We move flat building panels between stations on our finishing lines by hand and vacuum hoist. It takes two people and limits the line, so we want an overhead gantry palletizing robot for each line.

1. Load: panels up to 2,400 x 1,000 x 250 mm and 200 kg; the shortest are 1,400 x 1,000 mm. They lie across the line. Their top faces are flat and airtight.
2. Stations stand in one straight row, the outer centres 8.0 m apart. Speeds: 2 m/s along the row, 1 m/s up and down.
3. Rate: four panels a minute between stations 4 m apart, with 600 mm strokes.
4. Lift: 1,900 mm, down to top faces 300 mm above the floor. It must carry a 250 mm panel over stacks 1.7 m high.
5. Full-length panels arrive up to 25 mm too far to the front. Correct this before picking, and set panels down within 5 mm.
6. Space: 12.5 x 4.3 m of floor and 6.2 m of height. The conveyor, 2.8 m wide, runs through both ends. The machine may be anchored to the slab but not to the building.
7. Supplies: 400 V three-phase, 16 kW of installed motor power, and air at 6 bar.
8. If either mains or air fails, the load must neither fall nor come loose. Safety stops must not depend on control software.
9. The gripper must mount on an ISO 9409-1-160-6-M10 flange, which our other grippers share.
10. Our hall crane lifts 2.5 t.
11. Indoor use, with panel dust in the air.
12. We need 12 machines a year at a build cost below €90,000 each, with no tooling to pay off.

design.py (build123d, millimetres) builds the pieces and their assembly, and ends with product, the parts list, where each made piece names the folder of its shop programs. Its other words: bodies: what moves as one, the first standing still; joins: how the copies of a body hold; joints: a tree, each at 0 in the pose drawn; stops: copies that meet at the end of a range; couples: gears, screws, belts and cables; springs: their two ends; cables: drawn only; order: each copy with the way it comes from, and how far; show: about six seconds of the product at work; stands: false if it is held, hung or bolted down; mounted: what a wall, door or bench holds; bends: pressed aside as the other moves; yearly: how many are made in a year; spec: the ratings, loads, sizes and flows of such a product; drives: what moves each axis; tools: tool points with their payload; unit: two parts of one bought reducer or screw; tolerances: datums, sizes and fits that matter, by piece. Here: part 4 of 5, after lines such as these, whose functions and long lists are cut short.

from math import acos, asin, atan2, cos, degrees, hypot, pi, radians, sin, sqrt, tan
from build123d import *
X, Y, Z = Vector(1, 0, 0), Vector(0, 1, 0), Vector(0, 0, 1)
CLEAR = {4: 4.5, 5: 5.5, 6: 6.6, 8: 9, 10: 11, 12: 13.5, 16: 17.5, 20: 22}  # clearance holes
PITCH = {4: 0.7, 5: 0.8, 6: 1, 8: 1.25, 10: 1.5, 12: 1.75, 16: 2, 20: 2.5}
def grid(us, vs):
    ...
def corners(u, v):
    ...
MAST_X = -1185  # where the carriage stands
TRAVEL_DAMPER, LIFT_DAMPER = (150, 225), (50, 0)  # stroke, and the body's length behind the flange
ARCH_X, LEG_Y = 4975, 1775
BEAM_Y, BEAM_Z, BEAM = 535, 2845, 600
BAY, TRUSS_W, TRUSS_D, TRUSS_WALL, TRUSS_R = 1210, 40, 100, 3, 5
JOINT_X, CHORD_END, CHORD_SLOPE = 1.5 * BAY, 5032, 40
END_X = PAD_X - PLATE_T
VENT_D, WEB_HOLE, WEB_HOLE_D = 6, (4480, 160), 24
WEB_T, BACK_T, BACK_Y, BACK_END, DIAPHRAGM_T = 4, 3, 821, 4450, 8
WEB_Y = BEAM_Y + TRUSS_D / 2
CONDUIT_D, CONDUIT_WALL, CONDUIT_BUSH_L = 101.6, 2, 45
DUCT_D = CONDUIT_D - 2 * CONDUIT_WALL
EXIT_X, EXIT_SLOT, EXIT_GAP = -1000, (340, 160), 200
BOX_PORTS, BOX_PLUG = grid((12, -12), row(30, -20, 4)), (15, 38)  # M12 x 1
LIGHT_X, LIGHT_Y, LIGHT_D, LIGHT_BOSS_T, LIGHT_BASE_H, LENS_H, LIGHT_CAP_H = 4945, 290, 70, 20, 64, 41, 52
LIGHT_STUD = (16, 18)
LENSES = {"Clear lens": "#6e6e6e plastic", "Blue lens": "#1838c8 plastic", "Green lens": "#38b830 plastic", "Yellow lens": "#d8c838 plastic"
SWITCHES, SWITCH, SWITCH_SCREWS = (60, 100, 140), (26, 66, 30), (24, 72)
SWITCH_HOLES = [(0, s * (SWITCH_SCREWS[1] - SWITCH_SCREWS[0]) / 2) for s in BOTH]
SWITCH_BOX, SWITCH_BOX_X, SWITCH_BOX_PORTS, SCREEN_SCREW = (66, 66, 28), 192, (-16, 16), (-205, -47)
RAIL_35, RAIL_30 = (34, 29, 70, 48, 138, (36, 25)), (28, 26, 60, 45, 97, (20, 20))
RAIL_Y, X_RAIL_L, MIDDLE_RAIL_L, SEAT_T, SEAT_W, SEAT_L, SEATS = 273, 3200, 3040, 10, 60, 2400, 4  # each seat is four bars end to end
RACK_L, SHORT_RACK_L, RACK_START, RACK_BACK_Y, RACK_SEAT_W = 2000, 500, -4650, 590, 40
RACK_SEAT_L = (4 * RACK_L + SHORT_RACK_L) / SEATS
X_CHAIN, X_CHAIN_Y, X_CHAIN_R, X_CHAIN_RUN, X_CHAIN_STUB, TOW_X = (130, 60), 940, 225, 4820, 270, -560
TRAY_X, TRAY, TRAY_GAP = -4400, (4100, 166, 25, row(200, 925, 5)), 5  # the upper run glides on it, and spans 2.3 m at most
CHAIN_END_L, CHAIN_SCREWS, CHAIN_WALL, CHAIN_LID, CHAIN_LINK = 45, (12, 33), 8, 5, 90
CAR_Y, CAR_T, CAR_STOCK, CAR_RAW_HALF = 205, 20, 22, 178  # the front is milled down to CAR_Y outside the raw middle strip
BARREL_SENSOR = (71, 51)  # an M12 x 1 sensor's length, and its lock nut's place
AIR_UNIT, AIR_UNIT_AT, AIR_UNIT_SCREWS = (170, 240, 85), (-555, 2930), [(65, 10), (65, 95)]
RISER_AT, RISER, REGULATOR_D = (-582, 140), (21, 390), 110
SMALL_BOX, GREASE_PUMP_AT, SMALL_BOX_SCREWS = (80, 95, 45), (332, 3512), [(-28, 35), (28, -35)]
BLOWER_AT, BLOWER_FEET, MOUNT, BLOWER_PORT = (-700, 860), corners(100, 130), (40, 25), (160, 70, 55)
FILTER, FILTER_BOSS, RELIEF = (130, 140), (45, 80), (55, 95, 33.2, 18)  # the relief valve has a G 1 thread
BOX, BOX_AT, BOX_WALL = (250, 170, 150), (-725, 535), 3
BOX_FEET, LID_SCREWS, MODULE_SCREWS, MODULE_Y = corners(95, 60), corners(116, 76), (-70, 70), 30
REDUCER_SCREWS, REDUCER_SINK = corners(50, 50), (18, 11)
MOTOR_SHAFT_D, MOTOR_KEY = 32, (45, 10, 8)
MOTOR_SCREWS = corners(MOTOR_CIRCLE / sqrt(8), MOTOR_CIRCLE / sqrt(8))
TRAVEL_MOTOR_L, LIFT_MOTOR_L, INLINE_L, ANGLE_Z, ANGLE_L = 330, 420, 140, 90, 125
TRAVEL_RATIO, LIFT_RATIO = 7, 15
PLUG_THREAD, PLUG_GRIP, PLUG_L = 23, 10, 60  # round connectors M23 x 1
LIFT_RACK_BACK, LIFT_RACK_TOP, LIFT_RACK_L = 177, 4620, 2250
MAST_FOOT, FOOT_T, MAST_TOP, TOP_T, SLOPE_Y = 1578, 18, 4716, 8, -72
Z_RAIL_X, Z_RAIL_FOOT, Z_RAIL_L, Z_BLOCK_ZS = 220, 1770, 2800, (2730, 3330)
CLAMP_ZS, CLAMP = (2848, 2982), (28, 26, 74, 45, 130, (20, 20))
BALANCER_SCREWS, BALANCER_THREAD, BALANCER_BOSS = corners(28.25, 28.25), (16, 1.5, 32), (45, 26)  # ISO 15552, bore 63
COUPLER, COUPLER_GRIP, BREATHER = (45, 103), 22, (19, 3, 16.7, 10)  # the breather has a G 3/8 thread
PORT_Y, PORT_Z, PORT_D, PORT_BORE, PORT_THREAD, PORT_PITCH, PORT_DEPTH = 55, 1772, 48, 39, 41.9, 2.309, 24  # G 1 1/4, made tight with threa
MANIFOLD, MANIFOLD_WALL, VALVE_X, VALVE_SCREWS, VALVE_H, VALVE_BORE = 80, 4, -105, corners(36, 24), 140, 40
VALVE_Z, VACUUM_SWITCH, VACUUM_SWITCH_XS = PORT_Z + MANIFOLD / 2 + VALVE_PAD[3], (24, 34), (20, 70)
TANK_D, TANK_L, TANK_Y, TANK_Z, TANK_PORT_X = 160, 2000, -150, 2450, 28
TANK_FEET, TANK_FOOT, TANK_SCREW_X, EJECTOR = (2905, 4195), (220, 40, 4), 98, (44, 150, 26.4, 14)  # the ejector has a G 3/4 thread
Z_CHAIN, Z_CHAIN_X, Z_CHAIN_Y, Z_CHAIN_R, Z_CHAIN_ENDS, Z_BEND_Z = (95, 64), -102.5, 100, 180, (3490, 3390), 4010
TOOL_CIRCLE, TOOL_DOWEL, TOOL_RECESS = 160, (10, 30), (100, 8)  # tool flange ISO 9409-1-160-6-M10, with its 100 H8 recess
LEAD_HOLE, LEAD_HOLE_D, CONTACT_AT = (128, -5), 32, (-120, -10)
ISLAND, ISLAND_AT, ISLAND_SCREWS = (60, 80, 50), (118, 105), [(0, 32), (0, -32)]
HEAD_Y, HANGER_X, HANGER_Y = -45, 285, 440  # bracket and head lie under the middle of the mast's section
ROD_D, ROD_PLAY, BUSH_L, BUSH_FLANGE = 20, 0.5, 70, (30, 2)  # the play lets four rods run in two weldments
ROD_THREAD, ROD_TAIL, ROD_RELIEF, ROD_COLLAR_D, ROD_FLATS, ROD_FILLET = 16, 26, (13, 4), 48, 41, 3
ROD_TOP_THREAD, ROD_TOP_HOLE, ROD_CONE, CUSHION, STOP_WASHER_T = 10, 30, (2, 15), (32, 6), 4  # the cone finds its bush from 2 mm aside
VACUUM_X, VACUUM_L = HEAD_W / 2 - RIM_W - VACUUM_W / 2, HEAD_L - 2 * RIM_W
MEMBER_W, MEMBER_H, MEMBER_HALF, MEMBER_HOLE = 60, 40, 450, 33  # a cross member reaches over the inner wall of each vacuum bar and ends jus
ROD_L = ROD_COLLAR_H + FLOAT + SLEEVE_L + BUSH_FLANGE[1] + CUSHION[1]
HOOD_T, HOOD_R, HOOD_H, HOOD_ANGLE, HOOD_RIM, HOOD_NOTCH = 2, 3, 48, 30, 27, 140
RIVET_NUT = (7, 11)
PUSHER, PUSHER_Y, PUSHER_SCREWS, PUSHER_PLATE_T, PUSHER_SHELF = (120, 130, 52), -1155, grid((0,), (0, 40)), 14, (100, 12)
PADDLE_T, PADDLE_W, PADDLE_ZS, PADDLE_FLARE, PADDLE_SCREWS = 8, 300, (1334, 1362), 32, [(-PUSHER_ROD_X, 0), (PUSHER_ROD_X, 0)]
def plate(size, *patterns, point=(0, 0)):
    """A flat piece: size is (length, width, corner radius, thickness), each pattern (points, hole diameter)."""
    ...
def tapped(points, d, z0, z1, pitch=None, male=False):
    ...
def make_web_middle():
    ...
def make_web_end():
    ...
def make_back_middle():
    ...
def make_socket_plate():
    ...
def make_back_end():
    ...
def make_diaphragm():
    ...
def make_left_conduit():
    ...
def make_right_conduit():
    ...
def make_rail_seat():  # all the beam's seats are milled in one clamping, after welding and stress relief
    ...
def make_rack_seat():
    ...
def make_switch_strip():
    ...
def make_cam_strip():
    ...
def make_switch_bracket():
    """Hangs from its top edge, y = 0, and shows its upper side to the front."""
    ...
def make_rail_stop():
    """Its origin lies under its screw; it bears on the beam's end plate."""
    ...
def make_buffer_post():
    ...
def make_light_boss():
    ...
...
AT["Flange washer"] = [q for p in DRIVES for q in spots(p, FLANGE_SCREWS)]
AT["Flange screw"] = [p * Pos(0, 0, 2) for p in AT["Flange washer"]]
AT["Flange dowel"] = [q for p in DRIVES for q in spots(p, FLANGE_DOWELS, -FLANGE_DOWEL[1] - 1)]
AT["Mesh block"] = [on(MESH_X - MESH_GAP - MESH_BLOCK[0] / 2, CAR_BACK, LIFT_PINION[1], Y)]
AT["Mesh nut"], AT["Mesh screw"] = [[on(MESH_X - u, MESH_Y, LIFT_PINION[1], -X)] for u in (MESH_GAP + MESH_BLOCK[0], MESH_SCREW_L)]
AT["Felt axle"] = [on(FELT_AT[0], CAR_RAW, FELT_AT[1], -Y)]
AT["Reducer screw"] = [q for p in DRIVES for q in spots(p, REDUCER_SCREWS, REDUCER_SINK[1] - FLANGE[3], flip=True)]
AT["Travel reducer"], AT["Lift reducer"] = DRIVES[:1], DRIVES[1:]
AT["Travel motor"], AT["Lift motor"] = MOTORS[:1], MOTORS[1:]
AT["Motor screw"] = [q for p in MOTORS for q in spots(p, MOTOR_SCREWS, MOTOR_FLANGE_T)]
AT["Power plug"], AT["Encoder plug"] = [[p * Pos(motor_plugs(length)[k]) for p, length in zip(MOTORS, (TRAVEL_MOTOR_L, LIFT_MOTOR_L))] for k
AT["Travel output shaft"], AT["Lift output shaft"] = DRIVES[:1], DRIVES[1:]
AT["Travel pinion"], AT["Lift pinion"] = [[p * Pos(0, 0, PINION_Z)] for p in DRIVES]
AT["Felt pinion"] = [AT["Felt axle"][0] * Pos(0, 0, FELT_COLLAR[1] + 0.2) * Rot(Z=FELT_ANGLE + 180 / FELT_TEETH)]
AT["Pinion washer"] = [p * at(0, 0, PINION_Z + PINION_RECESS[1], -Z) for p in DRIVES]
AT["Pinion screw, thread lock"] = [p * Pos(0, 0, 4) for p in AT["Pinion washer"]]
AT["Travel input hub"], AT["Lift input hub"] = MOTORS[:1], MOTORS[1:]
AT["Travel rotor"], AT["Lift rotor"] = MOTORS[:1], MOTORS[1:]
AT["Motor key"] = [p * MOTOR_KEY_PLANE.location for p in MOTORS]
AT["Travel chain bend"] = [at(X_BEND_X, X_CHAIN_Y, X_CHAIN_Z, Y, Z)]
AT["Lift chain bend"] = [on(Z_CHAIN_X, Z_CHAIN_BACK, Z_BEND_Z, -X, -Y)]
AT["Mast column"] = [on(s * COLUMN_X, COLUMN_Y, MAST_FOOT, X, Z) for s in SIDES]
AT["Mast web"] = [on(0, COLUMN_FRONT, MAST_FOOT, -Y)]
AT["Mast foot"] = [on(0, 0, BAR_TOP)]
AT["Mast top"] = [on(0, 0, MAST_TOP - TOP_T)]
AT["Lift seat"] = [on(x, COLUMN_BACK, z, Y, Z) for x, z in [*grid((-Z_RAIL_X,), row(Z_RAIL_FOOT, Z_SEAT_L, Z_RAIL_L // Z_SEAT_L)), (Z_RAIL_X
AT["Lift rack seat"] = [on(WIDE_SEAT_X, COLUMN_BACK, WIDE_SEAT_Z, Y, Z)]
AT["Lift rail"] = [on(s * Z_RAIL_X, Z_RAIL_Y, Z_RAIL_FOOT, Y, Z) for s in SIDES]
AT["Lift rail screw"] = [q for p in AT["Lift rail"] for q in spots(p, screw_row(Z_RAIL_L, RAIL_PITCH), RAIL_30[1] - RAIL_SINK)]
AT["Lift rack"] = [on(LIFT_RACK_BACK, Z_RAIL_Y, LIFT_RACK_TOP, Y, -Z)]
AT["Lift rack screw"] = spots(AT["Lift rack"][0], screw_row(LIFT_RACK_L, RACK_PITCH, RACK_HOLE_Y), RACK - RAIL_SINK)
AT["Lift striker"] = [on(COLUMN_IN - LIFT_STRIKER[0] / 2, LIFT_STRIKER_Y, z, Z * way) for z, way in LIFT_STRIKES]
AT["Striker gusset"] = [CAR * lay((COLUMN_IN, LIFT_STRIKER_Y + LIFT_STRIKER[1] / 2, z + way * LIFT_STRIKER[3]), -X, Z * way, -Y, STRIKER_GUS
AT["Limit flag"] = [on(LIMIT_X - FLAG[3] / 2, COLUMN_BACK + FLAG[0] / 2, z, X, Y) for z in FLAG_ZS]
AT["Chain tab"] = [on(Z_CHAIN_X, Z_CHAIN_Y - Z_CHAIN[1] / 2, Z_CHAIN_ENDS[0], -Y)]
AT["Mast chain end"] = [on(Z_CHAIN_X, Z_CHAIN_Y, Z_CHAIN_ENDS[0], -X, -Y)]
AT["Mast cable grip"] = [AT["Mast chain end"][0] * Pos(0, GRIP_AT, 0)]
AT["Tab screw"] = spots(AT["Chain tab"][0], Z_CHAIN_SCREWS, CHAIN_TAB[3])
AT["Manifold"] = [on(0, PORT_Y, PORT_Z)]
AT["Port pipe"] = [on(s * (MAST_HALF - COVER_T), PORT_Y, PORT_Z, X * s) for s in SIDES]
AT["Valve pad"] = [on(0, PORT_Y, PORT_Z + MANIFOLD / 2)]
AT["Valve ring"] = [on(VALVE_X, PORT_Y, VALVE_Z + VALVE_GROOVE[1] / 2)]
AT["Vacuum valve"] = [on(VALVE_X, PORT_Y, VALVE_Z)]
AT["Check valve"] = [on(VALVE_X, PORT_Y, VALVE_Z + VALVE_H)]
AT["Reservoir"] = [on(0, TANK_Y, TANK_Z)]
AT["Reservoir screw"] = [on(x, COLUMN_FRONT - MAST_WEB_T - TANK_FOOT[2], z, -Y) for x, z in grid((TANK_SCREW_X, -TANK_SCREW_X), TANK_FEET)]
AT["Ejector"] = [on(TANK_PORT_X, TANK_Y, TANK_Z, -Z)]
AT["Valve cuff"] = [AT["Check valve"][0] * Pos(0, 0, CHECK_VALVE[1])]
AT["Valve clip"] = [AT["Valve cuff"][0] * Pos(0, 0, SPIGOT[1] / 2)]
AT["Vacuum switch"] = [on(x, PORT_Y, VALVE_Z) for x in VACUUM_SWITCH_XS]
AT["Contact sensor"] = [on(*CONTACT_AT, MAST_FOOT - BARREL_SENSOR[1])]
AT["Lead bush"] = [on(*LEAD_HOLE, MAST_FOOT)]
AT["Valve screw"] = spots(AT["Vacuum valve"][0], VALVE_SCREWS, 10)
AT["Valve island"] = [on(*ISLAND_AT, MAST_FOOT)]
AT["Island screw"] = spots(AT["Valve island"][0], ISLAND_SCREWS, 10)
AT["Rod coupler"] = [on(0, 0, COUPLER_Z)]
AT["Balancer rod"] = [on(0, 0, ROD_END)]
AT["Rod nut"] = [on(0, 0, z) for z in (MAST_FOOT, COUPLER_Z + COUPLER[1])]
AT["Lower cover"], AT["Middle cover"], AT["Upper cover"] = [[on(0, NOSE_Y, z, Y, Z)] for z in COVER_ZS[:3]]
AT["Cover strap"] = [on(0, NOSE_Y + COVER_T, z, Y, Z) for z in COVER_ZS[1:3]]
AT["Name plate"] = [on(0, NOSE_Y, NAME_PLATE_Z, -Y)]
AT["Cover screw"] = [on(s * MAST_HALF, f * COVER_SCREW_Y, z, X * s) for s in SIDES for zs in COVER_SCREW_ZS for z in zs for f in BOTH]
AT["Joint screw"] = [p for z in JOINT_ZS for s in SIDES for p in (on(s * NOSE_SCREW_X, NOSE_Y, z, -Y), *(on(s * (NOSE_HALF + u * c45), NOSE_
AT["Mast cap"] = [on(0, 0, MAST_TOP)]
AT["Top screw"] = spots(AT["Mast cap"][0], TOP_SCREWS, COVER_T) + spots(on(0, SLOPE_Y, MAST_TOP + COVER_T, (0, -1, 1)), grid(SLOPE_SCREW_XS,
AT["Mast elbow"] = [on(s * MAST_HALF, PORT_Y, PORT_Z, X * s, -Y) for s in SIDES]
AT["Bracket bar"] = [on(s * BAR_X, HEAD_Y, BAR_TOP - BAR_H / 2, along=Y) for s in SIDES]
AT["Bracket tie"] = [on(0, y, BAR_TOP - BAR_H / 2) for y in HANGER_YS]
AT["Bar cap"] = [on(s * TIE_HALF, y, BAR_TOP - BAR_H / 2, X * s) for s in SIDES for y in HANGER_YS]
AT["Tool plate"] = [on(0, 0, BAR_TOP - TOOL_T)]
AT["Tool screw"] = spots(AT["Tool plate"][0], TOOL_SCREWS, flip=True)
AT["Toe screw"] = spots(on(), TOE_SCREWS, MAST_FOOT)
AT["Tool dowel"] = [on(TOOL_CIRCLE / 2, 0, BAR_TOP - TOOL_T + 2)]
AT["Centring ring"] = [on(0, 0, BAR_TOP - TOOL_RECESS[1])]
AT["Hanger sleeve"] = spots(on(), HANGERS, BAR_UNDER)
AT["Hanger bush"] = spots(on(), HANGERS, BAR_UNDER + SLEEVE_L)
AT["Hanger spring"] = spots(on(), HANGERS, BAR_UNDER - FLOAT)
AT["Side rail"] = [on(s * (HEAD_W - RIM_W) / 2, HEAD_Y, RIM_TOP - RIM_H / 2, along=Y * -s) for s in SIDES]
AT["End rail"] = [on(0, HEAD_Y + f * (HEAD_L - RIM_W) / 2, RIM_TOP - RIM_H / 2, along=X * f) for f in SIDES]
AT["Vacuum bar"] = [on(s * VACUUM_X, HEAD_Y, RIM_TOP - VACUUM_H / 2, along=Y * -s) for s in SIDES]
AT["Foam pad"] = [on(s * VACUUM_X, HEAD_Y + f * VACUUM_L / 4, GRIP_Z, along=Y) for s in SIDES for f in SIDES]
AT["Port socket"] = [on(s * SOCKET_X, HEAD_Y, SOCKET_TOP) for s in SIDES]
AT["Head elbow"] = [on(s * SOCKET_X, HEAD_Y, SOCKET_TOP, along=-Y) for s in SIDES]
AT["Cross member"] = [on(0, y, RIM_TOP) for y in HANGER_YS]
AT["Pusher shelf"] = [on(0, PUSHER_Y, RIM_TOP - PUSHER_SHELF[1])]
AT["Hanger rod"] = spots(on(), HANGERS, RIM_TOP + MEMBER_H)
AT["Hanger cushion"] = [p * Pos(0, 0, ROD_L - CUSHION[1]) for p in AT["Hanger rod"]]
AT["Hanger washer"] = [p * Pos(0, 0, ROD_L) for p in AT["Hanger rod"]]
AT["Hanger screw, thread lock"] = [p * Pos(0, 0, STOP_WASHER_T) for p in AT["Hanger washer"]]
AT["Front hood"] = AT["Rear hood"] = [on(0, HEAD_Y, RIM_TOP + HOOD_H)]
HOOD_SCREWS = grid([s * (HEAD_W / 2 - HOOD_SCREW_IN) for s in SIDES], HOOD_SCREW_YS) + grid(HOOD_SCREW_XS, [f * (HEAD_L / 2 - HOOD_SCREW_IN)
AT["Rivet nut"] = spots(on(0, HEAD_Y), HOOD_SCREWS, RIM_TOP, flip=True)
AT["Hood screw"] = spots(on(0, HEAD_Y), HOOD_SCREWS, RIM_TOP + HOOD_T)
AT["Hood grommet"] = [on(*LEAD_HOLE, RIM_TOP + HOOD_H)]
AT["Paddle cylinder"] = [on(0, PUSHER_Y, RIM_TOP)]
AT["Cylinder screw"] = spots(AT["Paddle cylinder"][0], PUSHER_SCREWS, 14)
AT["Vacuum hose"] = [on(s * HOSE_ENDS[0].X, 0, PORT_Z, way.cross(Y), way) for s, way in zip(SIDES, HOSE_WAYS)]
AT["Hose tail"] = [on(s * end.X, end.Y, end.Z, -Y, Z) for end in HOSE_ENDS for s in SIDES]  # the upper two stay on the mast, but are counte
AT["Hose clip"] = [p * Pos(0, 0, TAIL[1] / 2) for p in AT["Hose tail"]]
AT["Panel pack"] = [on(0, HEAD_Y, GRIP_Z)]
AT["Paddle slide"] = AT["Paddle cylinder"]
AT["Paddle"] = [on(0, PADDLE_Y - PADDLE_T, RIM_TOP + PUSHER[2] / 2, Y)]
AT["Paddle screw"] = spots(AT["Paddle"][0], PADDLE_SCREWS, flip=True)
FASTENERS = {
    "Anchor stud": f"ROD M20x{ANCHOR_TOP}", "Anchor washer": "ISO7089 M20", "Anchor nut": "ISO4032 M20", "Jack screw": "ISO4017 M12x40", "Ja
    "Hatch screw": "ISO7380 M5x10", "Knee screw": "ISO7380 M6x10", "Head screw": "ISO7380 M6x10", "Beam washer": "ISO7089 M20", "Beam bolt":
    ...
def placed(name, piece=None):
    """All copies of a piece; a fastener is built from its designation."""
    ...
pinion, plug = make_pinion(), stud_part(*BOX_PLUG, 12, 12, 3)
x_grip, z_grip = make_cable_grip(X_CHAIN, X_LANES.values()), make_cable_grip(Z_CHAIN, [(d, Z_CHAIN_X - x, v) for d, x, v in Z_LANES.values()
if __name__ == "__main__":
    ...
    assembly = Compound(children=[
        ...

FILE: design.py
        *placed("Web middle", make_web_middle()),  # Web middle
        *placed("Web end", make_web_end()),  # Web end
        *placed("Back middle", make_back_middle()),  # Back middle
        *placed("Back end", make_back_end()),  # Back end
        *placed("Diaphragm", make_diaphragm()),  # Diaphragm
        *placed("Left conduit", make_left_conduit()),  # Left conduit
        *placed("Right conduit", make_right_conduit()),  # Right conduit
        *placed("Conduit bush", make_cable_bush(DUCT_D, CONDUIT_BUSH_L)),  # Conduit bush

        *placed("Socket plate", make_socket_plate()),  # Socket plate
        *placed("Socket plate screw"),  # Socket plate screw
        *placed("Cable socket", make_cable_socket()),  # Cable socket
        *placed("Socket screw"),  # Socket screw
        *placed("Cable hood", make_cable_hood()),  # Cable hood
        *placed("Frame lug", make_earth_lug()),  # Frame lug
        *placed("Frame earth screw"),  # Frame earth screw
        *placed("Rail seat", make_rail_seat()),  # Rail seat
        *placed("Rack seat", make_rack_seat()),  # Rack seat
        *placed("Middle rail", make_rail(RAIL_35, MIDDLE_RAIL_L)),  # Middle rail
        *placed("Travel rail", make_rail(RAIL_35, X_RAIL_L)),  # Travel rail
        *placed("Travel rail screw"),  # Travel rail screw
        *placed("Rail stop", make_rail_stop()),  # Rail stop
        *placed("Rail stop screw"),  # Rail stop screw
        *placed("Travel rack", make_rack(RACK_L)),  # Travel rack
        *placed("Short rack", make_rack(SHORT_RACK_L)),  # Short rack
        *placed("Travel rack screw"),  # Travel rack screw
        *placed("Buffer post", make_buffer_post()),  # Buffer post
        *placed("Travel buffer", make_travel_buffer()),  # Travel buffer
        *placed("Buffer screw"),  # Buffer screw
        *placed("Light boss", make_light_boss()),  # Light boss
        *placed("Light base", make_light_piece(LIGHT_BASE_H, LIGHT_STUD[0], 50, LIGHT_STUD[1])),  # Light base
        *placed("Clear lens", make_light_piece(LENS_H, 50, 50)),  # Clear lens
        *placed("Blue lens", make_light_piece(LENS_H, 50, 50)),  # Blue lens
        *placed("Green lens", make_light_piece(LENS_H, 50, 50)),  # Green lens
        *placed("Yellow lens", make_light_piece(LENS_H, 50, 50)),  # Yellow lens
        *placed("Red lens", make_light_piece(LENS_H, 50, 50)),  # Red lens
        *placed("Light cap", make_light_piece(LIGHT_CAP_H, 50, 0)),  # Light cap
        *placed("Sensor pad", make_sensor_pad()),  # Sensor pad
        *placed("Load sensor", make_load_sensor()),  # Load sensor
        *placed("Switch strip", make_switch_strip()),  # Switch strip
        *placed("Cam strip", make_cam_strip()),  # Cam strip
        *placed("Switch bracket", make_switch_bracket()),  # Switch bracket
        *placed("Bracket screw"),  # Bracket screw
        *placed("Travel switch", box_part(SWITCH, SWITCH_HOLES, 4)),  # Travel switch
        *placed("Switch screw"),  # Switch screw
        *placed("Switch box", make_switch_box()),  # Switch box
        *placed("Switch plug", plug),  # Switch plug
        *placed("Screen screw"),  # Screen screw
        *placed("Travel trough", make_travel_trough()),  # Travel trough
        *placed("Glide tray", make_channel(*TRAY)),  # Glide tray
        *placed("Trough arm", make_trough_arm()),  # Trough arm
        *placed("Trough screw"),  # Trough screw
        *placed("Beam chain end", make_chain_end(X_CHAIN)),  # Beam chain end
        *placed("Trough chain screw"),  # Trough chain screw
        *placed("Beam cable grip", x_grip),  # Beam cable grip
        *placed("Sensor box", make_sensor_box()),  # Sensor box
        *placed("Grommet", make_grommet(WEB_HOLE_D, WEB_T)),  # Grommet
        *placed("Sensor box screw"),  # Sensor box screw
        *placed("Sensor plug", plug),  # Sensor plug
        *placed("Carriage plate", make_carriage_plate()),  # Carriage plate
        *placed("Travel block", make_block(RAIL_35)),  # Travel block
        *placed("Block saddle", make_block_saddle()),  # Block saddle
        *placed("Saddle screw"),  # Saddle screw
        *placed("Saddle bolt"),  # Saddle bolt
        *placed("Saddle dowel"),  # Saddle dowel
        *placed("Saddle plug"),  # Saddle plug
        *placed("Carriage lip", make_carriage_lip()),  # Carriage lip
        *placed("Striker rib", make_striker_rib()),  # Striker rib
        *placed("Striker", make_striker()),  # Striker
        *placed("Buffer block", make_buffer_block()),  # Buffer block
        *placed("Travel damper", make_damper(*TRAVEL_DAMPER)),  # Travel damper
        *placed("Lift damper", make_damper(*LIFT_DAMPER)),  # Lift damper
        *placed("Damper screw"),  # Damper screw
        *placed("Switch cam", make_switch_cam()),  # Switch cam
        *placed("Overtravel switch", make_barrel_sensor()),  # Overtravel switch
        *placed("Deck", make_deck()),  # Deck
        *placed("Deck lug", make_earth_lug()),  # Deck lug
        *placed("Deck earth screw"),  # Deck earth screw
        *placed("Deck rib", make_deck_rib()),  # Deck rib
        *placed("Rib cap", make_rib_cap()),  # Rib cap
        *placed("Blower rib", make_blower_rib()),  # Blower rib
        *placed("Balancer shelf", make_balancer_shelf()),  # Balancer shelf
        *placed("Shelf gusset", make_shelf_gusset()),  # Shelf gusset
        *placed("Plate rib", make_plate_rib()),  # Plate rib
        *placed("Tow arm", make_tow_arm()),  # Tow arm
        *placed("Tow chain end", make_chain_end(X_CHAIN)),  # Tow chain end
        *placed("Tow screw"),  # Tow screw
        *placed("Deck chain end", make_chain_end(Z_CHAIN)),  # Deck chain end
        *placed("Lift trough", make_lift_trough()),  # Lift trough
        *placed("Tow cable grip", x_grip),  # Tow cable grip
        *placed("Deck cable grip", z_grip),  # Deck cable grip
        *placed("Chain post", make_chain_post()),  # Chain post
        *placed("Post screw"),  # Post screw
        *placed("Fin screw, thread lock"),  # Fin screw, thread lock
        *placed("Lift block", make_block(RAIL_30)),  # Lift block
        *placed("Rail clamp", make_block(CLAMP)),  # Rail clamp
        *placed("Lift block screw"),  # Lift block screw
        *placed("Lift switch", make_barrel_sensor()),  # Lift switch
        *placed("Lead clip", make_lead_clip()),  # Lead clip
        *placed("Riser cable grip", x_grip),  # Riser cable grip
        *placed("Balancer barrel", make_balancer_barrel()),  # Balancer barrel
        *placed("Breather", stud_part(*BREATHER)),  # Breather
        *placed("Balancer screw"),  # Balancer screw
        *placed("Air unit", make_air_unit()),  # Air unit
        *placed("Grease pump", box_part(SMALL_BOX, SMALL_BOX_SCREWS, 6)),  # Grease pump
        *placed("Safety box", make_sensor_box()),  # Safety box
        *placed("Safety plug", plug),  # Safety plug
        *placed("Unit screw"),  # Unit screw
        *placed("Air riser", make_riser()),  # Air riser
        *placed("Balancer regulator", make_regulator()),  # Balancer regulator
        *placed("Blower mount", stud_part(*MOUNT, 8, 11, tap=8)),  # Blower mount
        *placed("Blower", make_blower()),  # Blower
        *placed("Blower screw"),  # Blower screw
        *placed("Vacuum filter", make_filter()),  # Vacuum filter
        *placed("Relief valve", stud_part(*RELIEF, 6)),  # Relief valve
        *placed("Filter cuff", make_cuff()),  # Filter cuff
        *placed("Filter clip", make_hose_clip()),  # Filter clip
        *placed("Junction box", make_junction_box()),  # Junction box
        *placed("Box screw"),  # Box screw
        *placed("Fieldbus module", make_box_module(75)),  # Fieldbus module
        *placed("Terminal strip", make_box_module(40)),  # Terminal strip
        *placed("Module screw"),  # Module screw
        *placed("Box lid", plate((BOX[0], BOX[1], 6, BOX_WALL), (LID_SCREWS, CLEAR[5]))),  # Box lid
        *placed("Lid screw"),  # Lid screw
        *placed("Lubricator", stud_part(70, 130, 8, 10, 15)),  # Lubricator
        *placed("Reducer flange", make_reducer_flange()),  # Reducer flange
        *placed("Flange washer"),  # Flange washer
        *placed("Flange screw"),  # Flange screw
        *placed("Flange dowel"),  # Flange dowel
        *placed("Mesh block", make_mesh_block()),  # Mesh block
        *placed("Mesh nut"),  # Mesh nut
        *placed("Mesh screw"),  # Mesh screw
        *placed("Felt axle", make_felt_axle()),  # Felt axle
        *placed("Reducer screw"),  # Reducer screw
        *placed("Travel reducer", make_reducer(INLINE_MOTOR, CARRIER_TOPS[0])),  # Travel reducer
        *placed("Lift reducer", make_reducer(ANGLE_MOTOR, CARRIER_TOPS[1])),  # Lift reducer
        *placed("Travel motor", make_motor(TRAVEL_MOTOR_L)),  # Travel motor
        *placed("Lift motor", make_motor(LIFT_MOTOR_L)),  # Lift motor
        *placed("Motor screw"),  # Motor screw
        *placed("Power plug", make_plug()),  # Power plug
        *placed("Encoder plug", make_plug()),  # Encoder plug
        *placed("Travel output shaft", make_output_shaft(CARRIER_TOPS[0])),  # Travel output shaft
        *placed("Lift output shaft", make_output_shaft(CARRIER_TOPS[1])),  # Lift output shaft
        *placed("Travel pinion", pinion),  # Travel pinion
        *placed("Lift pinion", pinion),  # Lift pinion
        *placed("Felt pinion", make_felt_pinion()),  # Felt pinion
        *placed("Pinion washer", make_ring(CLEAR[10], 50, 4)),  # Pinion washer
        *placed("Pinion screw, thread lock"),  # Pinion screw, thread lock
        *placed("Travel input hub", make_input_hub()),  # Travel input hub
        *placed("Lift input hub", make_input_hub()),  # Lift input hub
        *placed("Travel rotor", make_rotor(TRAVEL_MOTOR_L)),  # Travel rotor
        *placed("Lift rotor", make_rotor(LIFT_MOTOR_L)),  # Lift rotor
        *placed("Motor key", make_key(MOTOR_KEY)),  # Motor key
        *placed("Travel chain bend", make_chain_bend(X_CHAIN, X_CHAIN_R, X_CHAIN_STUB)),  # Travel chain bend
        *placed("Lift chain bend", make_chain_bend(Z_CHAIN, Z_CHAIN_R)),  # Lift chain bend
        *placed("Mast column", make_mast_column()),  # Mast column
        *placed("Mast web", make_mast_web()),  # Mast web
        *placed("Mast foot", make_mast_foot()),  # Mast foot
        *placed("Mast top", make_mast_top()),  # Mast top
        *placed("Lift seat", make_lift_seat()),  # Lift seat
        *placed("Lift rack seat", make_lift_rack_seat()),  # Lift rack seat
        *placed("Lift rail", make_rail(RAIL_30, Z_RAIL_L)),  # Lift rail
        *placed("Lift rail screw"),  # Lift rail screw
        *placed("Lift rack", make_rack(LIFT_RACK_L)),  # Lift rack
        *placed("Lift rack screw"),  # Lift rack screw
        *placed("Lift striker", make_lift_striker()),  # Lift striker
        *placed("Striker gusset", make_striker_gusset()),  # Striker gusset
        *placed("Limit flag", make_limit_flag()),  # Limit flag
        *placed("Chain tab", make_chain_tab()),  # Chain tab
        *placed("Mast chain end", make_chain_end(Z_CHAIN)),  # Mast chain end
        *placed("Mast cable grip", z_grip),  # Mast cable grip
        *placed("Tab screw"),  # Tab screw
        *placed("Manifold", make_manifold()),  # Manifold
        *placed("Port pipe", make_port_pipe()),  # Port pipe
        *placed("Valve pad", make_valve_pad()),  # Valve pad
        *placed("Valve ring"),  # Valve ring
        *placed("Vacuum valve", make_vacuum_valve()),  # Vacuum valve
        *placed("Check valve", make_check_valve()),  # Check valve
        *placed("Reservoir", make_reservoir()),  # Reservoir
        *placed("Reservoir screw"),  # Reservoir screw
        *placed("Ejector", stud_part(*EJECTOR, 6)),  # Ejector
        *placed("Valve cuff", make_cuff()),  # Valve cuff
        *placed("Valve clip", make_hose_clip()),  # Valve clip
        *placed("Vacuum switch", stud_part(*VACUUM_SWITCH, 10, 10, 3)),  # Vacuum switch
        *placed("Contact sensor", make_barrel_sensor()),  # Contact sensor
        *placed("Lead bush", make_cable_bush(LEAD_HOLE_D, FOOT_T)),  # Lead bush
        *placed("Valve screw"),  # Valve screw
        *placed("Valve island", box_part(ISLAND, ISLAND_SCREWS, 5)),  # Valve island
        *placed("Island screw"),  # Island screw
        *placed("Rod coupler", make_rod_coupler()),  # Rod coupler
        *placed("Balancer rod", make_balancer_rod()),  # Balancer rod
        *placed("Rod nut"),  # Rod nut
        *placed("Lower cover", make_lower_cover()),  # Lower cover
        *placed("Middle cover", make_middle_cover()),  # Middle cover
        *placed("Upper cover", make_upper_cover()),  # Upper cover
        *placed("Cover strap", make_cover_strap()),  # Cover strap
        *placed("Name plate", make_name_plate()),  # Name plate
        *placed("Cover screw"),  # Cover screw
        *placed("Joint screw"),  # Joint screw
        *placed("Mast cap", make_mast_cap()),  # Mast cap
        *placed("Top screw"),  # Top screw
        *placed("Mast elbow", make_elbow()),  # Mast elbow
        *placed("Bracket bar", make_bracket_bar()),  # Bracket bar
        *placed("Bracket tie", make_bracket_tie()),  # Bracket tie
        *placed("Bar cap", make_bar_cap()),  # Bar cap
        *placed("Tool plate", make_tool_plate()),  # Tool plate
        *placed("Tool screw"),  # Tool screw
        *placed("Toe screw"),  # Toe screw
        *placed("Tool dowel"),  # Tool dowel
        *placed("Centring ring", make_centring_ring()),  # Centring ring
        *placed("Hanger sleeve", make_hanger_sleeve()),  # Hanger sleeve
        *placed("Hanger bush", make_hanger_bush()),  # Hanger bush
        *placed("Hanger spring", make_hanger_spring()),  # Hanger spring
        *placed("Side rail", make_side_rail()),  # Side rail
        *placed("End rail", make_end_rail()),  # End rail
        *placed("Vacuum bar", make_vacuum_bar()),  # Vacuum bar
        *placed("Foam pad", make_foam_pad()),  # Foam pad
        *placed("Port socket", make_port_socket()),  # Port socket
        *placed("Head elbow", make_elbow()),  # Head elbow
        *placed("Cross member", make_cross_member()),  # Cross member
        *placed("Pusher shelf", make_pusher_shelf()),  # Pusher shelf
        *placed("Hanger rod", make_hanger_rod()),  # Hanger rod
        *placed("Hanger cushion", make_ring(ROD_D + 0.5, *CUSHION)),  # Hanger cushion
        *placed("Hanger washer", make_ring(CLEAR[10], CUSHION[0], STOP_WASHER_T)),  # Hanger washer
        *placed("Hanger screw, thread lock"),  # Hanger screw, thread lock
        *placed("Front hood", make_front_hood()),  # Front hood
        *placed("Rear hood", make_rear_hood()),  # Rear hood
        *placed("Rivet nut", make_rivet_nut()),  # Rivet nut
        *placed("Hood screw"),  # Hood screw
        *placed("Hood grommet", make_grommet(LEAD_HOLE_D, HOOD_T)),  # Hood grommet
        *placed("Paddle cylinder", make_pusher_body()),  # Paddle cylinder
        *placed("Cylinder screw"),  # Cylinder screw
        *placed("Vacuum hose", make_hose()),  # Vacuum hose
        *placed("Hose tail", make_hose_tail()),  # Hose tail
        *placed("Hose clip", make_hose_clip()),  # Hose clip
        *placed("Panel pack", make_load()),  # Panel pack
        *placed("Paddle slide", make_pusher_slide()),  # Paddle slide
        *placed("Paddle", make_paddle()),  # Paddle
        *placed("Paddle screw"),  # Paddle screw
    ])

# ======================================================================= the product
def every(*names):
    return [f"{name}-{k + 1}" for name in names for k in range(len(AT[name]))]


def some(name, *numbers):
    return [f"{name}-{k}" for k in numbers]


def made(material, finish, *names):
    return {name: {"folder": name.lower().replace(" ", "_"), "material": material, "finish": finish} for name in names}


def unit(bought, grams, finish, material="steel C45", threads=(), **more):
    return {"bought": bought, "grams": grams, "finish": finish, "material": material, **({"threads": list(threads)} if threads else {}), **more}


def thread_at(place, points, d, z0, z1, pitch=None):
    """Tapped holes that lie on another plane of the piece."""
    spot = lambda u, v, z: [round(c, 2) for c in (place * Pos(u, v, z)).position]
    return [{"male": False, "d": d, "pitch": pitch or PITCH[d], "from": spot(u, v, z0), "to": spot(u, v, z1)} for u, v in points]


def stud(d, length, pitch=None):
    return tapped([(0, 0)], d, 0, -length, pitch, male=True)


def block_threads(size):
    return tapped(corners(*size[5]), 8, size[3], size[3] - 13)


def chain_end(name, size, grams):
    w, h = size
    return unit(name, grams, "zinc steel", STEEL, tapped(grid((0,), CHAIN_SCREWS), 6, w / 2, w / 2 - CHAIN_WALL) + thread_at(Plane.YZ.location, [(v, u) for u, v in Z_CHAIN_SCREWS], 5, h / 2, h / 2 - CHAIN_LID))


def socket_threads(length):
    return [thread for x, y, z in motor_plugs(length) for thread in tapped([(x, y)], PLUG_THREAD, z + PLUG_GRIP, z, 1, male=True)]


def reducer_threads(motor):
    return tapped(REDUCER_SCREWS, 10, 0, 19) + thread_at(motor, MOTOR_SCREWS, 10, 0, -20)


STEEL, ALUMINIUM, PROFILE, SHEET_AL = "mild steel S235", "aluminium 6061-T6", "aluminium 6063-T6", "aluminium 5052-H32"
PAINT, BLACK, GREY, BRIGHT = "#e9e7e0 paint", "black plastic", "#9a9c9e plastic", "aluminium"
TRAVEL_GUIDE, LIFT_GUIDE = "profile rail guide size 35 with long blocks", "profile rail guide size 30 with blocks"
RACK_SET = "rack and pinion set, 10 mm pitch, 30 teeth, hardened and ground"
TRAVEL_MOTOR = "servo motor 400 V 4.5 kW, 14.3 N m, 3000 rpm, with 18 N m brake and multi-turn absolute encoder"
LIFT_MOTOR = "servo motor 400 V 7.5 kW, 24 N m, 3000 rpm, with 32 N m brake and multi-turn absolute encoder"
TRAVEL_REDUCER, LIFT_REDUCER = f"planetary reducer {TRAVEL_RATIO}:1, 300 N m, splined shaft", f"right-angle planetary reducer {LIFT_RATIO}:1, 700 N m, splined shaft"
BALANCER, PUSHER_NAME = "air cylinder, bore 63, stroke 2040, long rod, 6 bar, as counterweight", "guided twin air cylinder, bore 40, stroke 30, 6 bar, with reed position sensors"
STACK_LIGHT, ENCLOSURE, ELBOW = "stack light 70 mm, 24 V 8 W, five tiers", "steel junction box 250 x 170 x 150 with lid and glands", "union elbow G 1 1/4 with 50 mm hose tail"
TRAVEL_CHAIN, LIFT_CHAIN = "drag chain 130 x 60, radius 225, with separators, end brackets, guide trough and glide tray", "drag chain 95 x 64, radius 180, with end brackets and guide trough"
CLIP, CUFF, LUG_NAME = "worm-drive hose clip 50 to 70", "screw-on hose cuff, bore 40", "right-angle earth lug M8, 10 mm2"
GRIP, LIMIT_SWITCH, BARREL_THREAD = "split rubber cable grip", "two-channel inductive safety switch M12 x 1, 24 V, 4 mm range", tapped([(0, 0)], 12, 5, BARREL_SENSOR[1], 1, True)
ROD_M, ROD_PITCH, ROD_THREAD_L = BALANCER_THREAD
CONNECTOR = "keyed modular connector with locking levers: 400 V 40 A with leading earth, encoder, 24 V bus, safety and air modules"
FELT, STOP_WASHER, PLUG = "felt lubricating pinion, 10 mm pitch, 18 teeth, on its axle", "steel end washer 11 x 32 x 4 with bonded polyurethane cushion", "keyed plug M12 x 1, moulded on its lead"
PLATED = ("Hatch screw", "Knee screw", "Head screw", "Cap screw", "Drain screw", "Beam washer", "Beam bolt", "Saddle bolt", "Saddle plug", "Cover screw", "Joint screw", "Top screw", "Hood screw",
          "Hanger screw, thread lock", "Paddle screw")

PIECES = {
    **made(STEEL, PAINT, "Base plate", "Leg", "Knee", "Arch head", "Outer cheek", "Inner cheek", "Foot slope", "Knee cover", "Head cover", "Head pad", "End plate",
           "Chord middle", "Chord end", "Lower chord end", "Drain cover", "Socket plate", "Chord splice", "Chord closer", "End cap", "Post", "Diagonal", "End diagonal", "Web middle", "Web end", "Back middle", "Back end",
           "Diaphragm", "Left conduit", "Right conduit", "Rail seat", "Rack seat", "Buffer post", "Light boss", "Sensor pad", "Switch strip", "Cam strip", "Trough arm",
           "Carriage plate", "Block saddle", "Carriage lip", "Striker", "Striker rib", "Buffer block", "Switch cam", "Mesh block", "Deck", "Deck rib", "Rib cap", "Blower rib", "Balancer shelf", "Shelf gusset", "Plate rib", "Tow arm", "Chain post",
           "Mast column", "Mast web", "Mast foot", "Mast top", "Lift seat", "Lift rack seat", "Lift striker", "Striker gusset", "Limit flag", "Chain tab", "Manifold", "Valve pad", "Port pipe"),
    **made(STEEL, "#3c3c3c paint", "Sole plate", "Leg hatch"),
    **made(STEEL, "zinc steel", "Switch bracket", "Cover strap"),
    **made(STEEL, "blackened steel", "Rail stop"),
    **made(SHEET_AL, PAINT, "Lower cover", "Middle cover", "Upper cover", "Mast cap", "Name plate"),
    **made(SHEET_AL, "#77797b paint", "Front hood", "Rear hood"),
    **made(ALUMINIUM, BRIGHT, "Reducer flange", "Tool plate", "Bar cap", "Hanger sleeve", "Port socket", "Pusher shelf", "Cross member"),
    **made(PROFILE, BRIGHT, "Bracket bar", "Bracket tie", "Side rail", "End rail", "Vacuum bar"),
    **made("stainless steel 304", "stainless steel", "Paddle", "Centring ring"),
    **made("alloy steel 42CrMo4", "nickel", "Hanger rod"),
    **made("spring steel", "blackened steel", "Hanger spring"),
    **made("foam", "black foam", "Foam pad"),
    **{name: {"bought": standard, **({"finish": "zinc steel"} if name in PLATED else {})} for name, standard in FASTENERS.items()},
    "Middle rail": unit(TRAVEL_GUIDE, 19200, "steel"), "Travel rail": unit(TRAVEL_GUIDE, 20200, "steel"), "Travel block": unit(TRAVEL_GUIDE, 1700, "blackened steel", threads=block_threads(RAIL_35)),
    "Lift rail": unit(LIFT_GUIDE, 12500, "steel"), "Lift block": unit(LIFT_GUIDE, 900, "blackened steel", threads=block_threads(RAIL_30)),
    "Rail clamp": unit("rail clamp size 30, spring-closed, opened by air, 2.5 kN", 1900, "blackened steel", threads=block_threads(CLAMP)),
    "Travel rack": unit(RACK_SET, 11400, "steel"), "Short rack": unit(RACK_SET, 2850, "steel"), "Lift rack": unit(RACK_SET, 12800, "steel"),
    "Travel pinion": unit(RACK_SET, 1950, "steel"), "Lift pinion": unit(RACK_SET, 1950, "steel"),
    "Felt pinion": unit(FELT, 25, "#c8c2b0 felt", "felt"), "Felt axle": unit(FELT, 70, "zinc steel", STEEL, stud(8, 12)),
    "Motor key": unit("parallel key DIN 6885 A 10 x 8 x 45", 27, "steel"),
    "Pinion washer": unit("shaft end washer 11 x 50 x 4", 59, "blackened steel"),
    "Travel reducer": unit(TRAVEL_REDUCER, 6500, "#2c3350 paint", threads=reducer_threads(INLINE_MOTOR)),
    "Lift reducer": unit(LIFT_REDUCER, 13000, "#2c3350 paint", threads=reducer_threads(ANGLE_MOTOR)),
    "Travel output shaft": unit(TRAVEL_REDUCER, 2500, "steel", threads=tapped([(0, 0)], 10, SHAFT_END, SHAFT_END + 24)),
    "Lift output shaft": unit(LIFT_REDUCER, 4500, "steel", threads=tapped([(0, 0)], 10, SHAFT_END, SHAFT_END + 24)),
    "Travel input hub": unit(TRAVEL_REDUCER, 700, "steel"), "Lift input hub": unit(LIFT_REDUCER, 700, "steel"),
    "Travel motor": unit(TRAVEL_MOTOR, 14500, "black paint", threads=socket_threads(TRAVEL_MOTOR_L)), "Travel rotor": unit(TRAVEL_MOTOR, 6000, "steel"),
    "Lift motor": unit(LIFT_MOTOR, 20000, "black paint", threads=socket_threads(LIFT_MOTOR_L)), "Lift rotor": unit(LIFT_MOTOR, 9000, "steel"),
    "Power plug": unit("keyed round plug M23, 630 V 30 A, with earth and brake pins", 110, "nickel", "zinc", tapped([(0, 0)], PLUG_THREAD, 0, PLUG_GRIP + 2, 1)),
    "Encoder plug": unit("keyed round plug M23, 12 signal pins", 100, "nickel", "zinc", tapped([(0, 0)], PLUG_THREAD, 0, PLUG_GRIP + 2, 1)),
    "Travel buffer": unit("polyurethane buffer 125 x 50 on a steel plate, 1.6 kJ, for an M12 screw", 950, "#3a3a3a plastic", "TPU"),
    "Travel damper": unit("hydraulic damper M64, stroke 150, 5 kJ, front flange", 5800, "blackened steel"), "Lift damper": unit("hydraulic damper M64, stroke 50, 1.8 kJ, rear flange", 3600, "blackened steel"),
    "Weld stud": unit("weld stud 8 x 14", 7, PAINT, STEEL),
    "Balancer barrel": unit(BALANCER, 4400, BRIGHT, PROFILE, tapped(BALANCER_SCREWS, 8, 0, 18) + tapped([(0, 0)], BREATHER[2], BARREL_L, BARREL_L - 14, 1.337)),
    "Breather": unit("sintered breather G 3/8", 20, "nickel", "brass C360", stud(*BREATHER[2:], 1.337)),
    "Balancer rod": unit(BALANCER, 6700, "chrome", threads=tapped([(0, 0)], ROD_M, 0, ROD_THREAD_L, ROD_PITCH, True)),
    "Rod coupler": unit("self-aligning rod coupler M16 x 1.5", 650, "zinc steel", STEEL,
                        tapped([(0, 0)], ROD_M, 0, ROD_THREAD_L, ROD_PITCH, True) + tapped([(0, 0)], ROD_M, COUPLER[1], COUPLER[1] - ROD_THREAD_L, ROD_PITCH)),
    "Air unit": unit("air service block with lock-out, non-return valve, two-channel pressure switch and two monitored 24 V rail clamp valves in series", 3500, BLACK, ALUMINIUM,
                     thread_at(Plane.XZ.location, [(RISER_AT[0] - AIR_UNIT_AT[0], CAR_Y - RISER_AT[1])], RISER[0], -AIR_UNIT[1] / 2, 16 - AIR_UNIT[1] / 2, 1.814)),
    "Air riser": unit("pipe nipple G 1/2 x 420", 520, "black paint", STEEL, stud(RISER[0], 14, 1.814) + tapped([(0, 0)], RISER[0], RISER[1], RISER[1] + 14, 1.814, True)),
    "Balancer regulator": unit("relieving precision air regulator G 1/2", 900, BLACK, ALUMINIUM, tapped([(0, 0)], RISER[0], 0, 16, 1.814)),
    "Blower": unit("side-channel blower 400 V 4 kW, 250 m3/h, 380 mbar, with silencers", 42000, "#b4b6b8 paint", "aluminium A380",
                   thread_at(Plane.YZ.location, [(-BLOWER_PORT[1], BLOWER_PORT[2])], PORT_THREAD, BLOWER_PORT[0], BLOWER_PORT[0] - 24, PORT_PITCH)),
    "Blower mount": unit("rubber mount 40 x 25, M8", 70, "black rubber", "rubber NR", stud(8, 11) + tapped([(0, 0)], 8, MOUNT[1], MOUNT[1] - 12)),
    "Vacuum filter": unit("in-line vacuum filter G 1 1/4", 1400, BLACK, STEEL,
                          stud(PORT_THREAD, 18, PORT_PITCH) + thread_at(Plane.XZ.location, [(0, FILTER[1] / 2)], RELIEF[2], -FILTER_BOSS[1], 24 - FILTER_BOSS[1], PORT_PITCH)),
    "Relief valve": unit("vacuum relief valve G 1, set to 300 mbar", 450, BRIGHT, ALUMINIUM, stud(*RELIEF[2:], PORT_PITCH)),
    **{f"{name} cuff": unit(CUFF, 85, GREY, "TPU") for name in ("Filter", "Valve")},
    **{f"{name} clip": unit(CLIP, 30, "stainless steel", "stainless steel 304") for name in ("Filter", "Valve", "Hose")},
    "Vacuum valve": unit("bistable 3/2 pick and release vacuum valve DN 40, 24 V 5 W", 1500, BRIGHT, ALUMINIUM, tapped([(0, 0)], PORT_THREAD, VALVE_H, VALVE_H - PORT_DEPTH, PORT_PITCH)),
    "Check valve": unit("vacuum non-return valve G 1 1/4 with reservoir branch", 700, BRIGHT, ALUMINIUM, stud(PORT_THREAD, 18, PORT_PITCH)),
    "Reservoir": unit("aluminium vacuum reservoir 36 l, with feet", 10000, BRIGHT, PROFILE, tapped([(TANK_PORT_X, 0)], EJECTOR[2], 0, 20, 1.814)),
    "Ejector": unit("back-up vacuum ejector G 3/4, 19 l/s at 6 bar, with vacuum-operated air valve, non-return valve and silencer", 350, BLACK, "PA6-GF30", stud(*EJECTOR[2:], 1.814)),
    "Valve island": unit("valve island with fieldbus inputs, 24 V 6 W", 350, BLACK, "PBT-GF30"),
    "Mast elbow": unit(ELBOW, 280, BRIGHT, "aluminium A356", stud(PORT_THREAD, 18, PORT_PITCH)), "Head elbow": unit(ELBOW, 280, BRIGHT, "aluminium A356", stud(PORT_THREAD, 18, PORT_PITCH)),
    "Vacuum hose": unit("wire-reinforced polyurethane hose, bore 50", 750, GREY, "TPU", flexible=True),
    "Hose tail": unit(ELBOW, 110, BRIGHT, "aluminium A356"),

    "Rivet nut": unit("knurled flush rivet nut M5", 1.5, "zinc steel", STEEL, tapped([(0, 0)], 5, 0, RIVET_NUT[1])), "Grommet": unit("rubber grommet 24 x 20 for 4 mm sheet", 2, "black rubber", "rubber EPDM"),
    "Hood grommet": unit("rubber grommet 32 x 28 for 2 mm sheet", 2, "black rubber", "rubber EPDM"),
    "Conduit bush": unit("push-in rubber cable bush for 4 inch conduit", 65, "black rubber", "rubber EPDM"), "Lead bush": unit("push-in rubber cable bush 32 x 25", 7, "black rubber", "rubber EPDM"),
    "Lead clip": unit("stand-off cable clamp for a 5 mm lead, stud M6", 10, BLACK, "PA6", stud(6, 12)),
    **{f"{name} cable grip": unit(GRIP, grams, "black rubber", "rubber EPDM") for name, grams in (("Beam", 80), ("Tow", 80), ("Riser", 80), ("Deck", 38), ("Mast", 38))},
    "Frame lug": unit(LUG_NAME, 12, "tin", "copper"), "Deck lug": unit(LUG_NAME, 12, "tin", "copper"),
    "Hanger bush": unit("flanged polymer plain bush 20 x 25 x 70", 18, "#3a3a3a plastic", "acetal (POM)"),
    "Hanger washer": unit(STOP_WASHER, 22, "zinc steel", STEEL), "Hanger cushion": unit(STOP_WASHER, 3, "#9a9c9e plastic", "TPU"),
    "Paddle cylinder": unit(PUSHER_NAME, 1700, BRIGHT, PROFILE),
    "Paddle slide": unit(PUSHER_NAME, 1200, BRIGHT, threads=thread_at(Plane.XZ.location, [(u, PUSHER[2] / 2) for u, _ in PADDLE_SCREWS], 8, PUSHER_FACE + PUSHER_PLATE_T, PUSHER_FACE + PUSHER_PLATE_T - 16)),
    "Travel trough": unit(TRAVEL_CHAIN, 21800, "zinc steel", "galvanised steel DX51D"), "Glide tray": unit(TRAVEL_CHAIN, 16200, "zinc steel", "galvanised steel DX51D"),
    "Travel chain bend": unit(TRAVEL_CHAIN, 2800, BLACK, "PA6-GF30"),
    "Lift trough": unit(LIFT_CHAIN, 1400, BRIGHT, PROFILE), "Lift chain bend": unit(LIFT_CHAIN, 1100, BLACK, "PA6-GF30"),
    "Beam chain end": chain_end(TRAVEL_CHAIN, X_CHAIN, 730), "Tow chain end": chain_end(TRAVEL_CHAIN, X_CHAIN, 730),
    "Deck chain end": chain_end(LIFT_CHAIN, Z_CHAIN, 630), "Mast chain end": chain_end(LIFT_CHAIN, Z_CHAIN, 630),
    "Bulkhead connector": unit("keyed modular bulkhead connector: 400 V 40 A with earth, encoder, 24 V bus, safety and air modules", 900, "#6f7274 paint", "aluminium A380"),
    "Cable socket": unit(CONNECTOR, 800, "#6f7274 paint", "aluminium A380"), "Cable hood": unit(CONNECTOR, 1200, "#6f7274 paint", "aluminium A380"),
    "Junction box": unit(ENCLOSURE, 2600, "#c9cbc8 paint", STEEL, tapped(LID_SCREWS, 5, BOX[2], BOX[2] - 14) + tapped(grid(MODULE_SCREWS, (MODULE_Y, -MODULE_Y)), 5, 13, 4)),
    "Box lid": unit(ENCLOSURE, 500, "#c9cbc8 paint", STEEL),
    "Fieldbus module": unit("fieldbus I/O module 24 V 6 W, 16 in, 8 out", 400, GREY, "PC V0"), "Terminal strip": unit("terminal strip, 8 fused ways, 24 V", 200, "#2f62b0 plastic", "PA6 V0"),
    "Sensor box": unit("fieldbus I/O box, 8 M12 ports, 24 V 3 W", 300, GREY, "PBT-GF30", tapped(BOX_PORTS, 12, SMALL_BOX[2], SMALL_BOX[2] - 14, 1)),
    "Safety box": unit("passive two-channel safety distributor, 8 M12 ports, 24 V", 280, "#d9b520 plastic", "PBT-GF30", tapped(BOX_PORTS, 12, SMALL_BOX[2], SMALL_BOX[2] - 14, 1)),
    "Switch box": unit("passive sensor distributor, 2 M12 ports, 24 V", 80, GREY, "PBT-GF30",
                       thread_at(Plane.XZ.location, grid(SWITCH_BOX_PORTS, (SWITCH_BOX[2] / 2,)), 12, SWITCH_BOX[1] / 2, SWITCH_BOX[1] / 2 - 14, 1)),
    **{f"{name} plug": unit(PLUG, 15, BLACK, "PBT-GF30", stud(12, 12, 1)) for name in ("Sensor", "Safety", "Switch")},
    "Grease pump": unit("electric grease pump 24 V 5 W", 400, GREY, "PBT-GF30"),
    "Lubricator": unit("gas-driven grease lubricator 250 ml", 450, "#d9a520 plastic", "PA6", stud(8, 10)),
    "Light base": unit(STACK_LIGHT, 150, "#b8b8b8 plastic", "PC", stud(*LIGHT_STUD)), "Light cap": unit(STACK_LIGHT, 60, "#b8b8b8 plastic", "PC"),
    **{name: unit(STACK_LIGHT, 70, colour, "PC") for name, colour in LENSES.items()},
    "Load sensor": unit("laser distance sensor 24 V 2 W, stud M8", 110, "#4a4c4e plastic", "PBT-GF30", stud(8, 9)),
    "Travel switch": unit("inductive limit switch 24 V, 10 mm range", 90, "#a5302a plastic", "PBT-GF30"),
    **{name: unit(LIMIT_SWITCH, 35, "nickel", "brass C360", BARREL_THREAD) for name in ("Overtravel switch", "Lift switch")},
    "Contact sensor": unit("optical distance sensor M12 x 1, 24 V, 20 to 80 mm", 35, "nickel", "brass C360", BARREL_THREAD),
    "Vacuum switch": unit("vacuum switch M10 x 1, 24 V", 45, BLACK, "PBT-GF30", stud(10, 10, 1)),
    "Panel pack": {"bought": "foam-cored panel 2400 x 1000 x 250", "finish": "clear", "material": "foam", "prop": True},  # the envelope of a flat, airtight load to 200 kg that covers half the cells or more
}
PIECES["Mast foot"]["threads"] = tapped([(0, 0)], ROD_M, TOOL_RECESS[1], FOOT_T, ROD_PITCH)
PIECES["Cross member"]["threads"] = tapped([(HANGER_X, 0), (-HANGER_X, 0)], ROD_THREAD, MEMBER_H, MEMBER_H - MEMBER_HOLE + 2 * PITCH[ROD_THREAD])
PIECES["Hanger rod"]["threads"] = tapped([(0, 0)], ROD_THREAD, -ROD_TAIL, -ROD_RELIEF[1], male=True) + tapped([(0, 0)], ROD_TOP_THREAD, ROD_L, ROD_L - ROD_TOP_HOLE + 2 * PITCH[ROD_TOP_THREAD])

# ---- joins: the frame, carriage and mast are MAG welded, the bracket and head TIG welded; the seams that shut the manifold and the vacuum bars are airtight
JOINS = []


def join(kind, first, *others):
    JOINS.extend([first, other, kind] for other in others)


def chord(upper, rear, x):
    """The chord tube that lies at x."""
    return f"Chord middle-{1 + 2 * upper + rear}" if abs(x) < JOINT_X else f"{('Lower chord end', 'Chord end')[upper]}-{2 + 2 * rear - (x < 0)}"


def x_of(copy):
    name, _, number = copy.rpartition("-")
    return AT[name][int(number) - 1].position.X


for k in range(1, 5):
    join("weld", f"Leg-{k}", f"Base plate-{k}", f"Knee-{k}")
    join("weld", f"Foot slope-{k}", f"Base plate-{k}")  # a fillet also closes its upper edge, which only touches the leg in a line
    join("weld", f"Knee-{k}", f"Arch head-{(k + 1) // 2}")
    for cheek in ("Outer", "Inner"):
        join("weld", f"{cheek} cheek-{k}", f"Leg-{k}", f"Base plate-{k}", f"Foot slope-{k}")
    join("weld", f"Chord middle-{k}", *[chord(k > 2, (k - 1) % 2, s * ARCH_X) for s in SIDES])
    join("weld", f"Chord closer-{k}", *[chord(k > 2, rear, x_of(f"Chord closer-{k}")) for rear in (0, 1)])
    join("weld", f"Hanger sleeve-{k}", f"Bracket tie-{2 - k % 2}")
    join("press", f"Hanger bush-{k}", f"Hanger sleeve-{k}")
    join("weld", f"Bar cap-{k}", f"Bracket tie-{2 - k % 2}")
    join("glue", f"Foam pad-{k}", f"Vacuum bar-{(k + 1) // 2}")  # self-adhesive
    join("press", f"Beam dowel-{k}", f"Head pad-{(k + 1) // 2}")
for upper in (0, 1):
    for x in (-ARCH_X, 0, ARCH_X):
        join("weld", chord(upper, 0, x), chord(upper, 1, x))
    for copy in every("Post", "End plate", "Diagonal", "End diagonal"):
        join("weld", copy, chord(upper, 0, x_of(copy)), chord(upper, 1, x_of(copy)))
    for copy in every("Web middle", "Back middle", "Back end", "Diaphragm"):
        join("weld", copy, chord(upper, 1, x_of(copy)))
    for copy, s in zip(every("Web end"), SIDES):
        join("weld", copy, chord(upper, 1, s * END_X))
for name, length in (("Rail seat", SEAT_L), ("Rack seat", RACK_SEAT_L)):
    for copy, place in zip(every(name), AT[name]):
        join("weld", copy, *sorted({chord(place.position.Z > BEAM_Z, place.position.Y > BEAM_Y, place.position.X + u) for u in (0, length)}))
for copy in every("Lift seat", "Lift rack seat"):
    join("weld", copy, f"Mast column-{1 + (x_of(copy) > MAST_X)}")
for copy in every("Post", "Diagonal", "End diagonal", "Diaphragm"):
    join("weld", copy, "Web middle-1" if abs(x_of(copy)) < BAY else f"Web end-{1 + (x_of(copy) > 0)}")
for copy in every("Diaphragm"):
    join("weld", copy, "Left conduit-1" if x_of(copy) < EXIT_X else "Right conduit-1")
for copy, host in zip(every("Conduit bush"), ["Left conduit-1"] * 2 + ["Right conduit-1"] * 2):
    join("press", copy, host)
for name in ("Beam", "Tow", "Deck", "Mast"):
    join("press", f"{name} cable grip-1", f"{name} chain end-1")
for name, host in (("Filter", "Vacuum filter-1"), ("Valve", "Check valve-1")):
    join("press", f"{name} cuff-1", host)
    join("clamp", f"{name} cuff-1", f"{name} clip-1")
for copy in every("Light boss", "Switch strip", "Cam strip"):
    join("weld", copy, chord(1, 0, x_of(copy)))
for name in ("Sensor pad", "Weld stud", "Trough arm"):
    for copy, place in zip(every(name), AT[name]):
        join("weld", copy, chord(place.position.Z > BEAM_Z, 1, place.position.X))
for k, s in zip((1, 2), SIDES):
    join("weld", f"Head pad-{k}", f"Arch head-{k}")
    join("weld", f"End plate-{k}", f"Buffer post-{k}", f"Web end-{k}")
    join("weld", "Web middle-1", f"Web end-{k}")
    join("weld", "Back middle-1", f"Back end-{k}")
    join("weld", f"Striker-{k}", "Carriage plate-1", *every("Striker rib"))
    join("press", f"Reducer flange-{k}", *some("Flange dowel", 2 * k - 1, 2 * k))
    join("weld", f"Lift striker-{k}", "Mast column-2", f"Striker gusset-{k}")
    join("weld", f"Striker gusset-{k}", "Mast column-2")
    join("weld", f"Mast column-{k}", "Mast web-1", "Mast foot-1", "Mast top-1", "Manifold-1", f"Port pipe-{k}")
    join("weld", f"Bracket bar-{k}", "Tool plate-1", *every("Bracket tie"))
    join("weld", f"Vacuum bar-{k}", f"Side rail-{k}", f"Port socket-{k}", "Pusher shelf-1", *every("End rail", "Cross member"))
    join("weld", f"Side rail-{k}", *every("End rail"))
    join("press", f"Vacuum hose-{k}", *some("Hose tail", k, k + 2))
    join("clamp", f"Vacuum hose-{k}", *some("Hose clip", k, k + 2))

for k, (x, y) in enumerate(HOOD_SCREWS, 1):
    join("crimp", f"Rivet nut-{k}", f"Side rail-{1 + (x > 0)}" if abs(y) < VACUUM_L / 2 else f"End rail-{1 + (y > 0)}")
join("weld", "Carriage plate-1", *every("Carriage lip", "Striker rib", "Buffer block", "Mesh block", "Switch cam", "Deck", "Deck rib", "Balancer shelf", "Shelf gusset", "Plate rib"))
join("weld", "Deck-1", "Deck rib-1", "Blower rib-1", "Tow arm-1")
join("weld", "Deck rib-1", "Blower rib-1", "Rib cap-1", "Chain post-1")
join("glue", "Middle cover-1", "Name plate-1")
join("weld", "Balancer shelf-1", "Shelf gusset-1", "Plate rib-1")
join("weld", "Manifold-1", "Valve pad-1")
join("press", "Mast foot-1", "Lead bush-1")
join("press", "Deck-1", "Riser cable grip-1")
join("weld", "Mast column-1", "Chain tab-1", *every("Limit flag"))
join("press", "Carriage plate-1", *every("Saddle dowel"))
join("press", "Tool plate-1", "Tool dowel-1")


# ---- order of assembly
def put(copies, way, travel=150):
    return [{"put": [copies] if isinstance(copies, str) else copies, "from": [round(c, 4) for c in Vector(way).normalized()], "travel": travel}]


def each(copies, way, travel=150):
    return [step for copy in copies for step in put(copy, way, travel)]


def fit(*names, only=None, travel=60, sense=1):
    """Puts copies in along their own z, all that point the same way in one step."""
    steps = []
    for name in names:
        ways = {}
        for k, place in enumerate(AT[name], 1):
            if only is None or k in only:
                ways.setdefault(tuple(round(sense * c, 4) + 0.0 for c in Plane(place).z_dir), []).append(f"{name}-{k}")
        steps += [step for way, copies in ways.items() for step in put(copies, way, travel)]
    return steps


def reach_in(name, travel):
    """Copies at the beam's ends: in from the front or the back of the web, then along their own z."""
    ways = {}
    for k, place in enumerate(AT[name], 1):
        ways.setdefault((round(Plane(place).z_dir.X), 1 if place.position.Y > WEB_Y else -1), []).append(f"{name}-{k}")
    return [{"put": copies, "path": [[s * travel, 0, 0], [0, f * 350, 0]]} for (s, f), copies in ways.items()]


def first(*copies):
    return [{"put": list(copies)}]


def group(name, steps):
    return [{"group": name, "steps": steps}]


def leg_steps(k):
    f = FEET[k - 1][1]
    return group(f"leg {k}", first(f"Base plate-{k}") + put(f"Leg-{k}", Z) + put(f"Outer cheek-{k}", Y * f) + put(f"Inner cheek-{k}", Y * -f) + fit("Foot slope", only=[k], travel=600) + put(f"Knee-{k}", Z, 400))


def arch_steps(k):
    legs = [step for j in (2 * k - 1, 2 * k) for step in leg_steps(j) + put(f"@leg {j}", Y * FEET[j - 1][1], 300)]
    return group(f"arch {k}", first(f"Arch head-{k}") + put(f"Head pad-{k}", X * -SIDES[k - 1]) + legs + put(some("Beam dowel", 2 * k - 1, 2 * k), X * -SIDES[k - 1]))
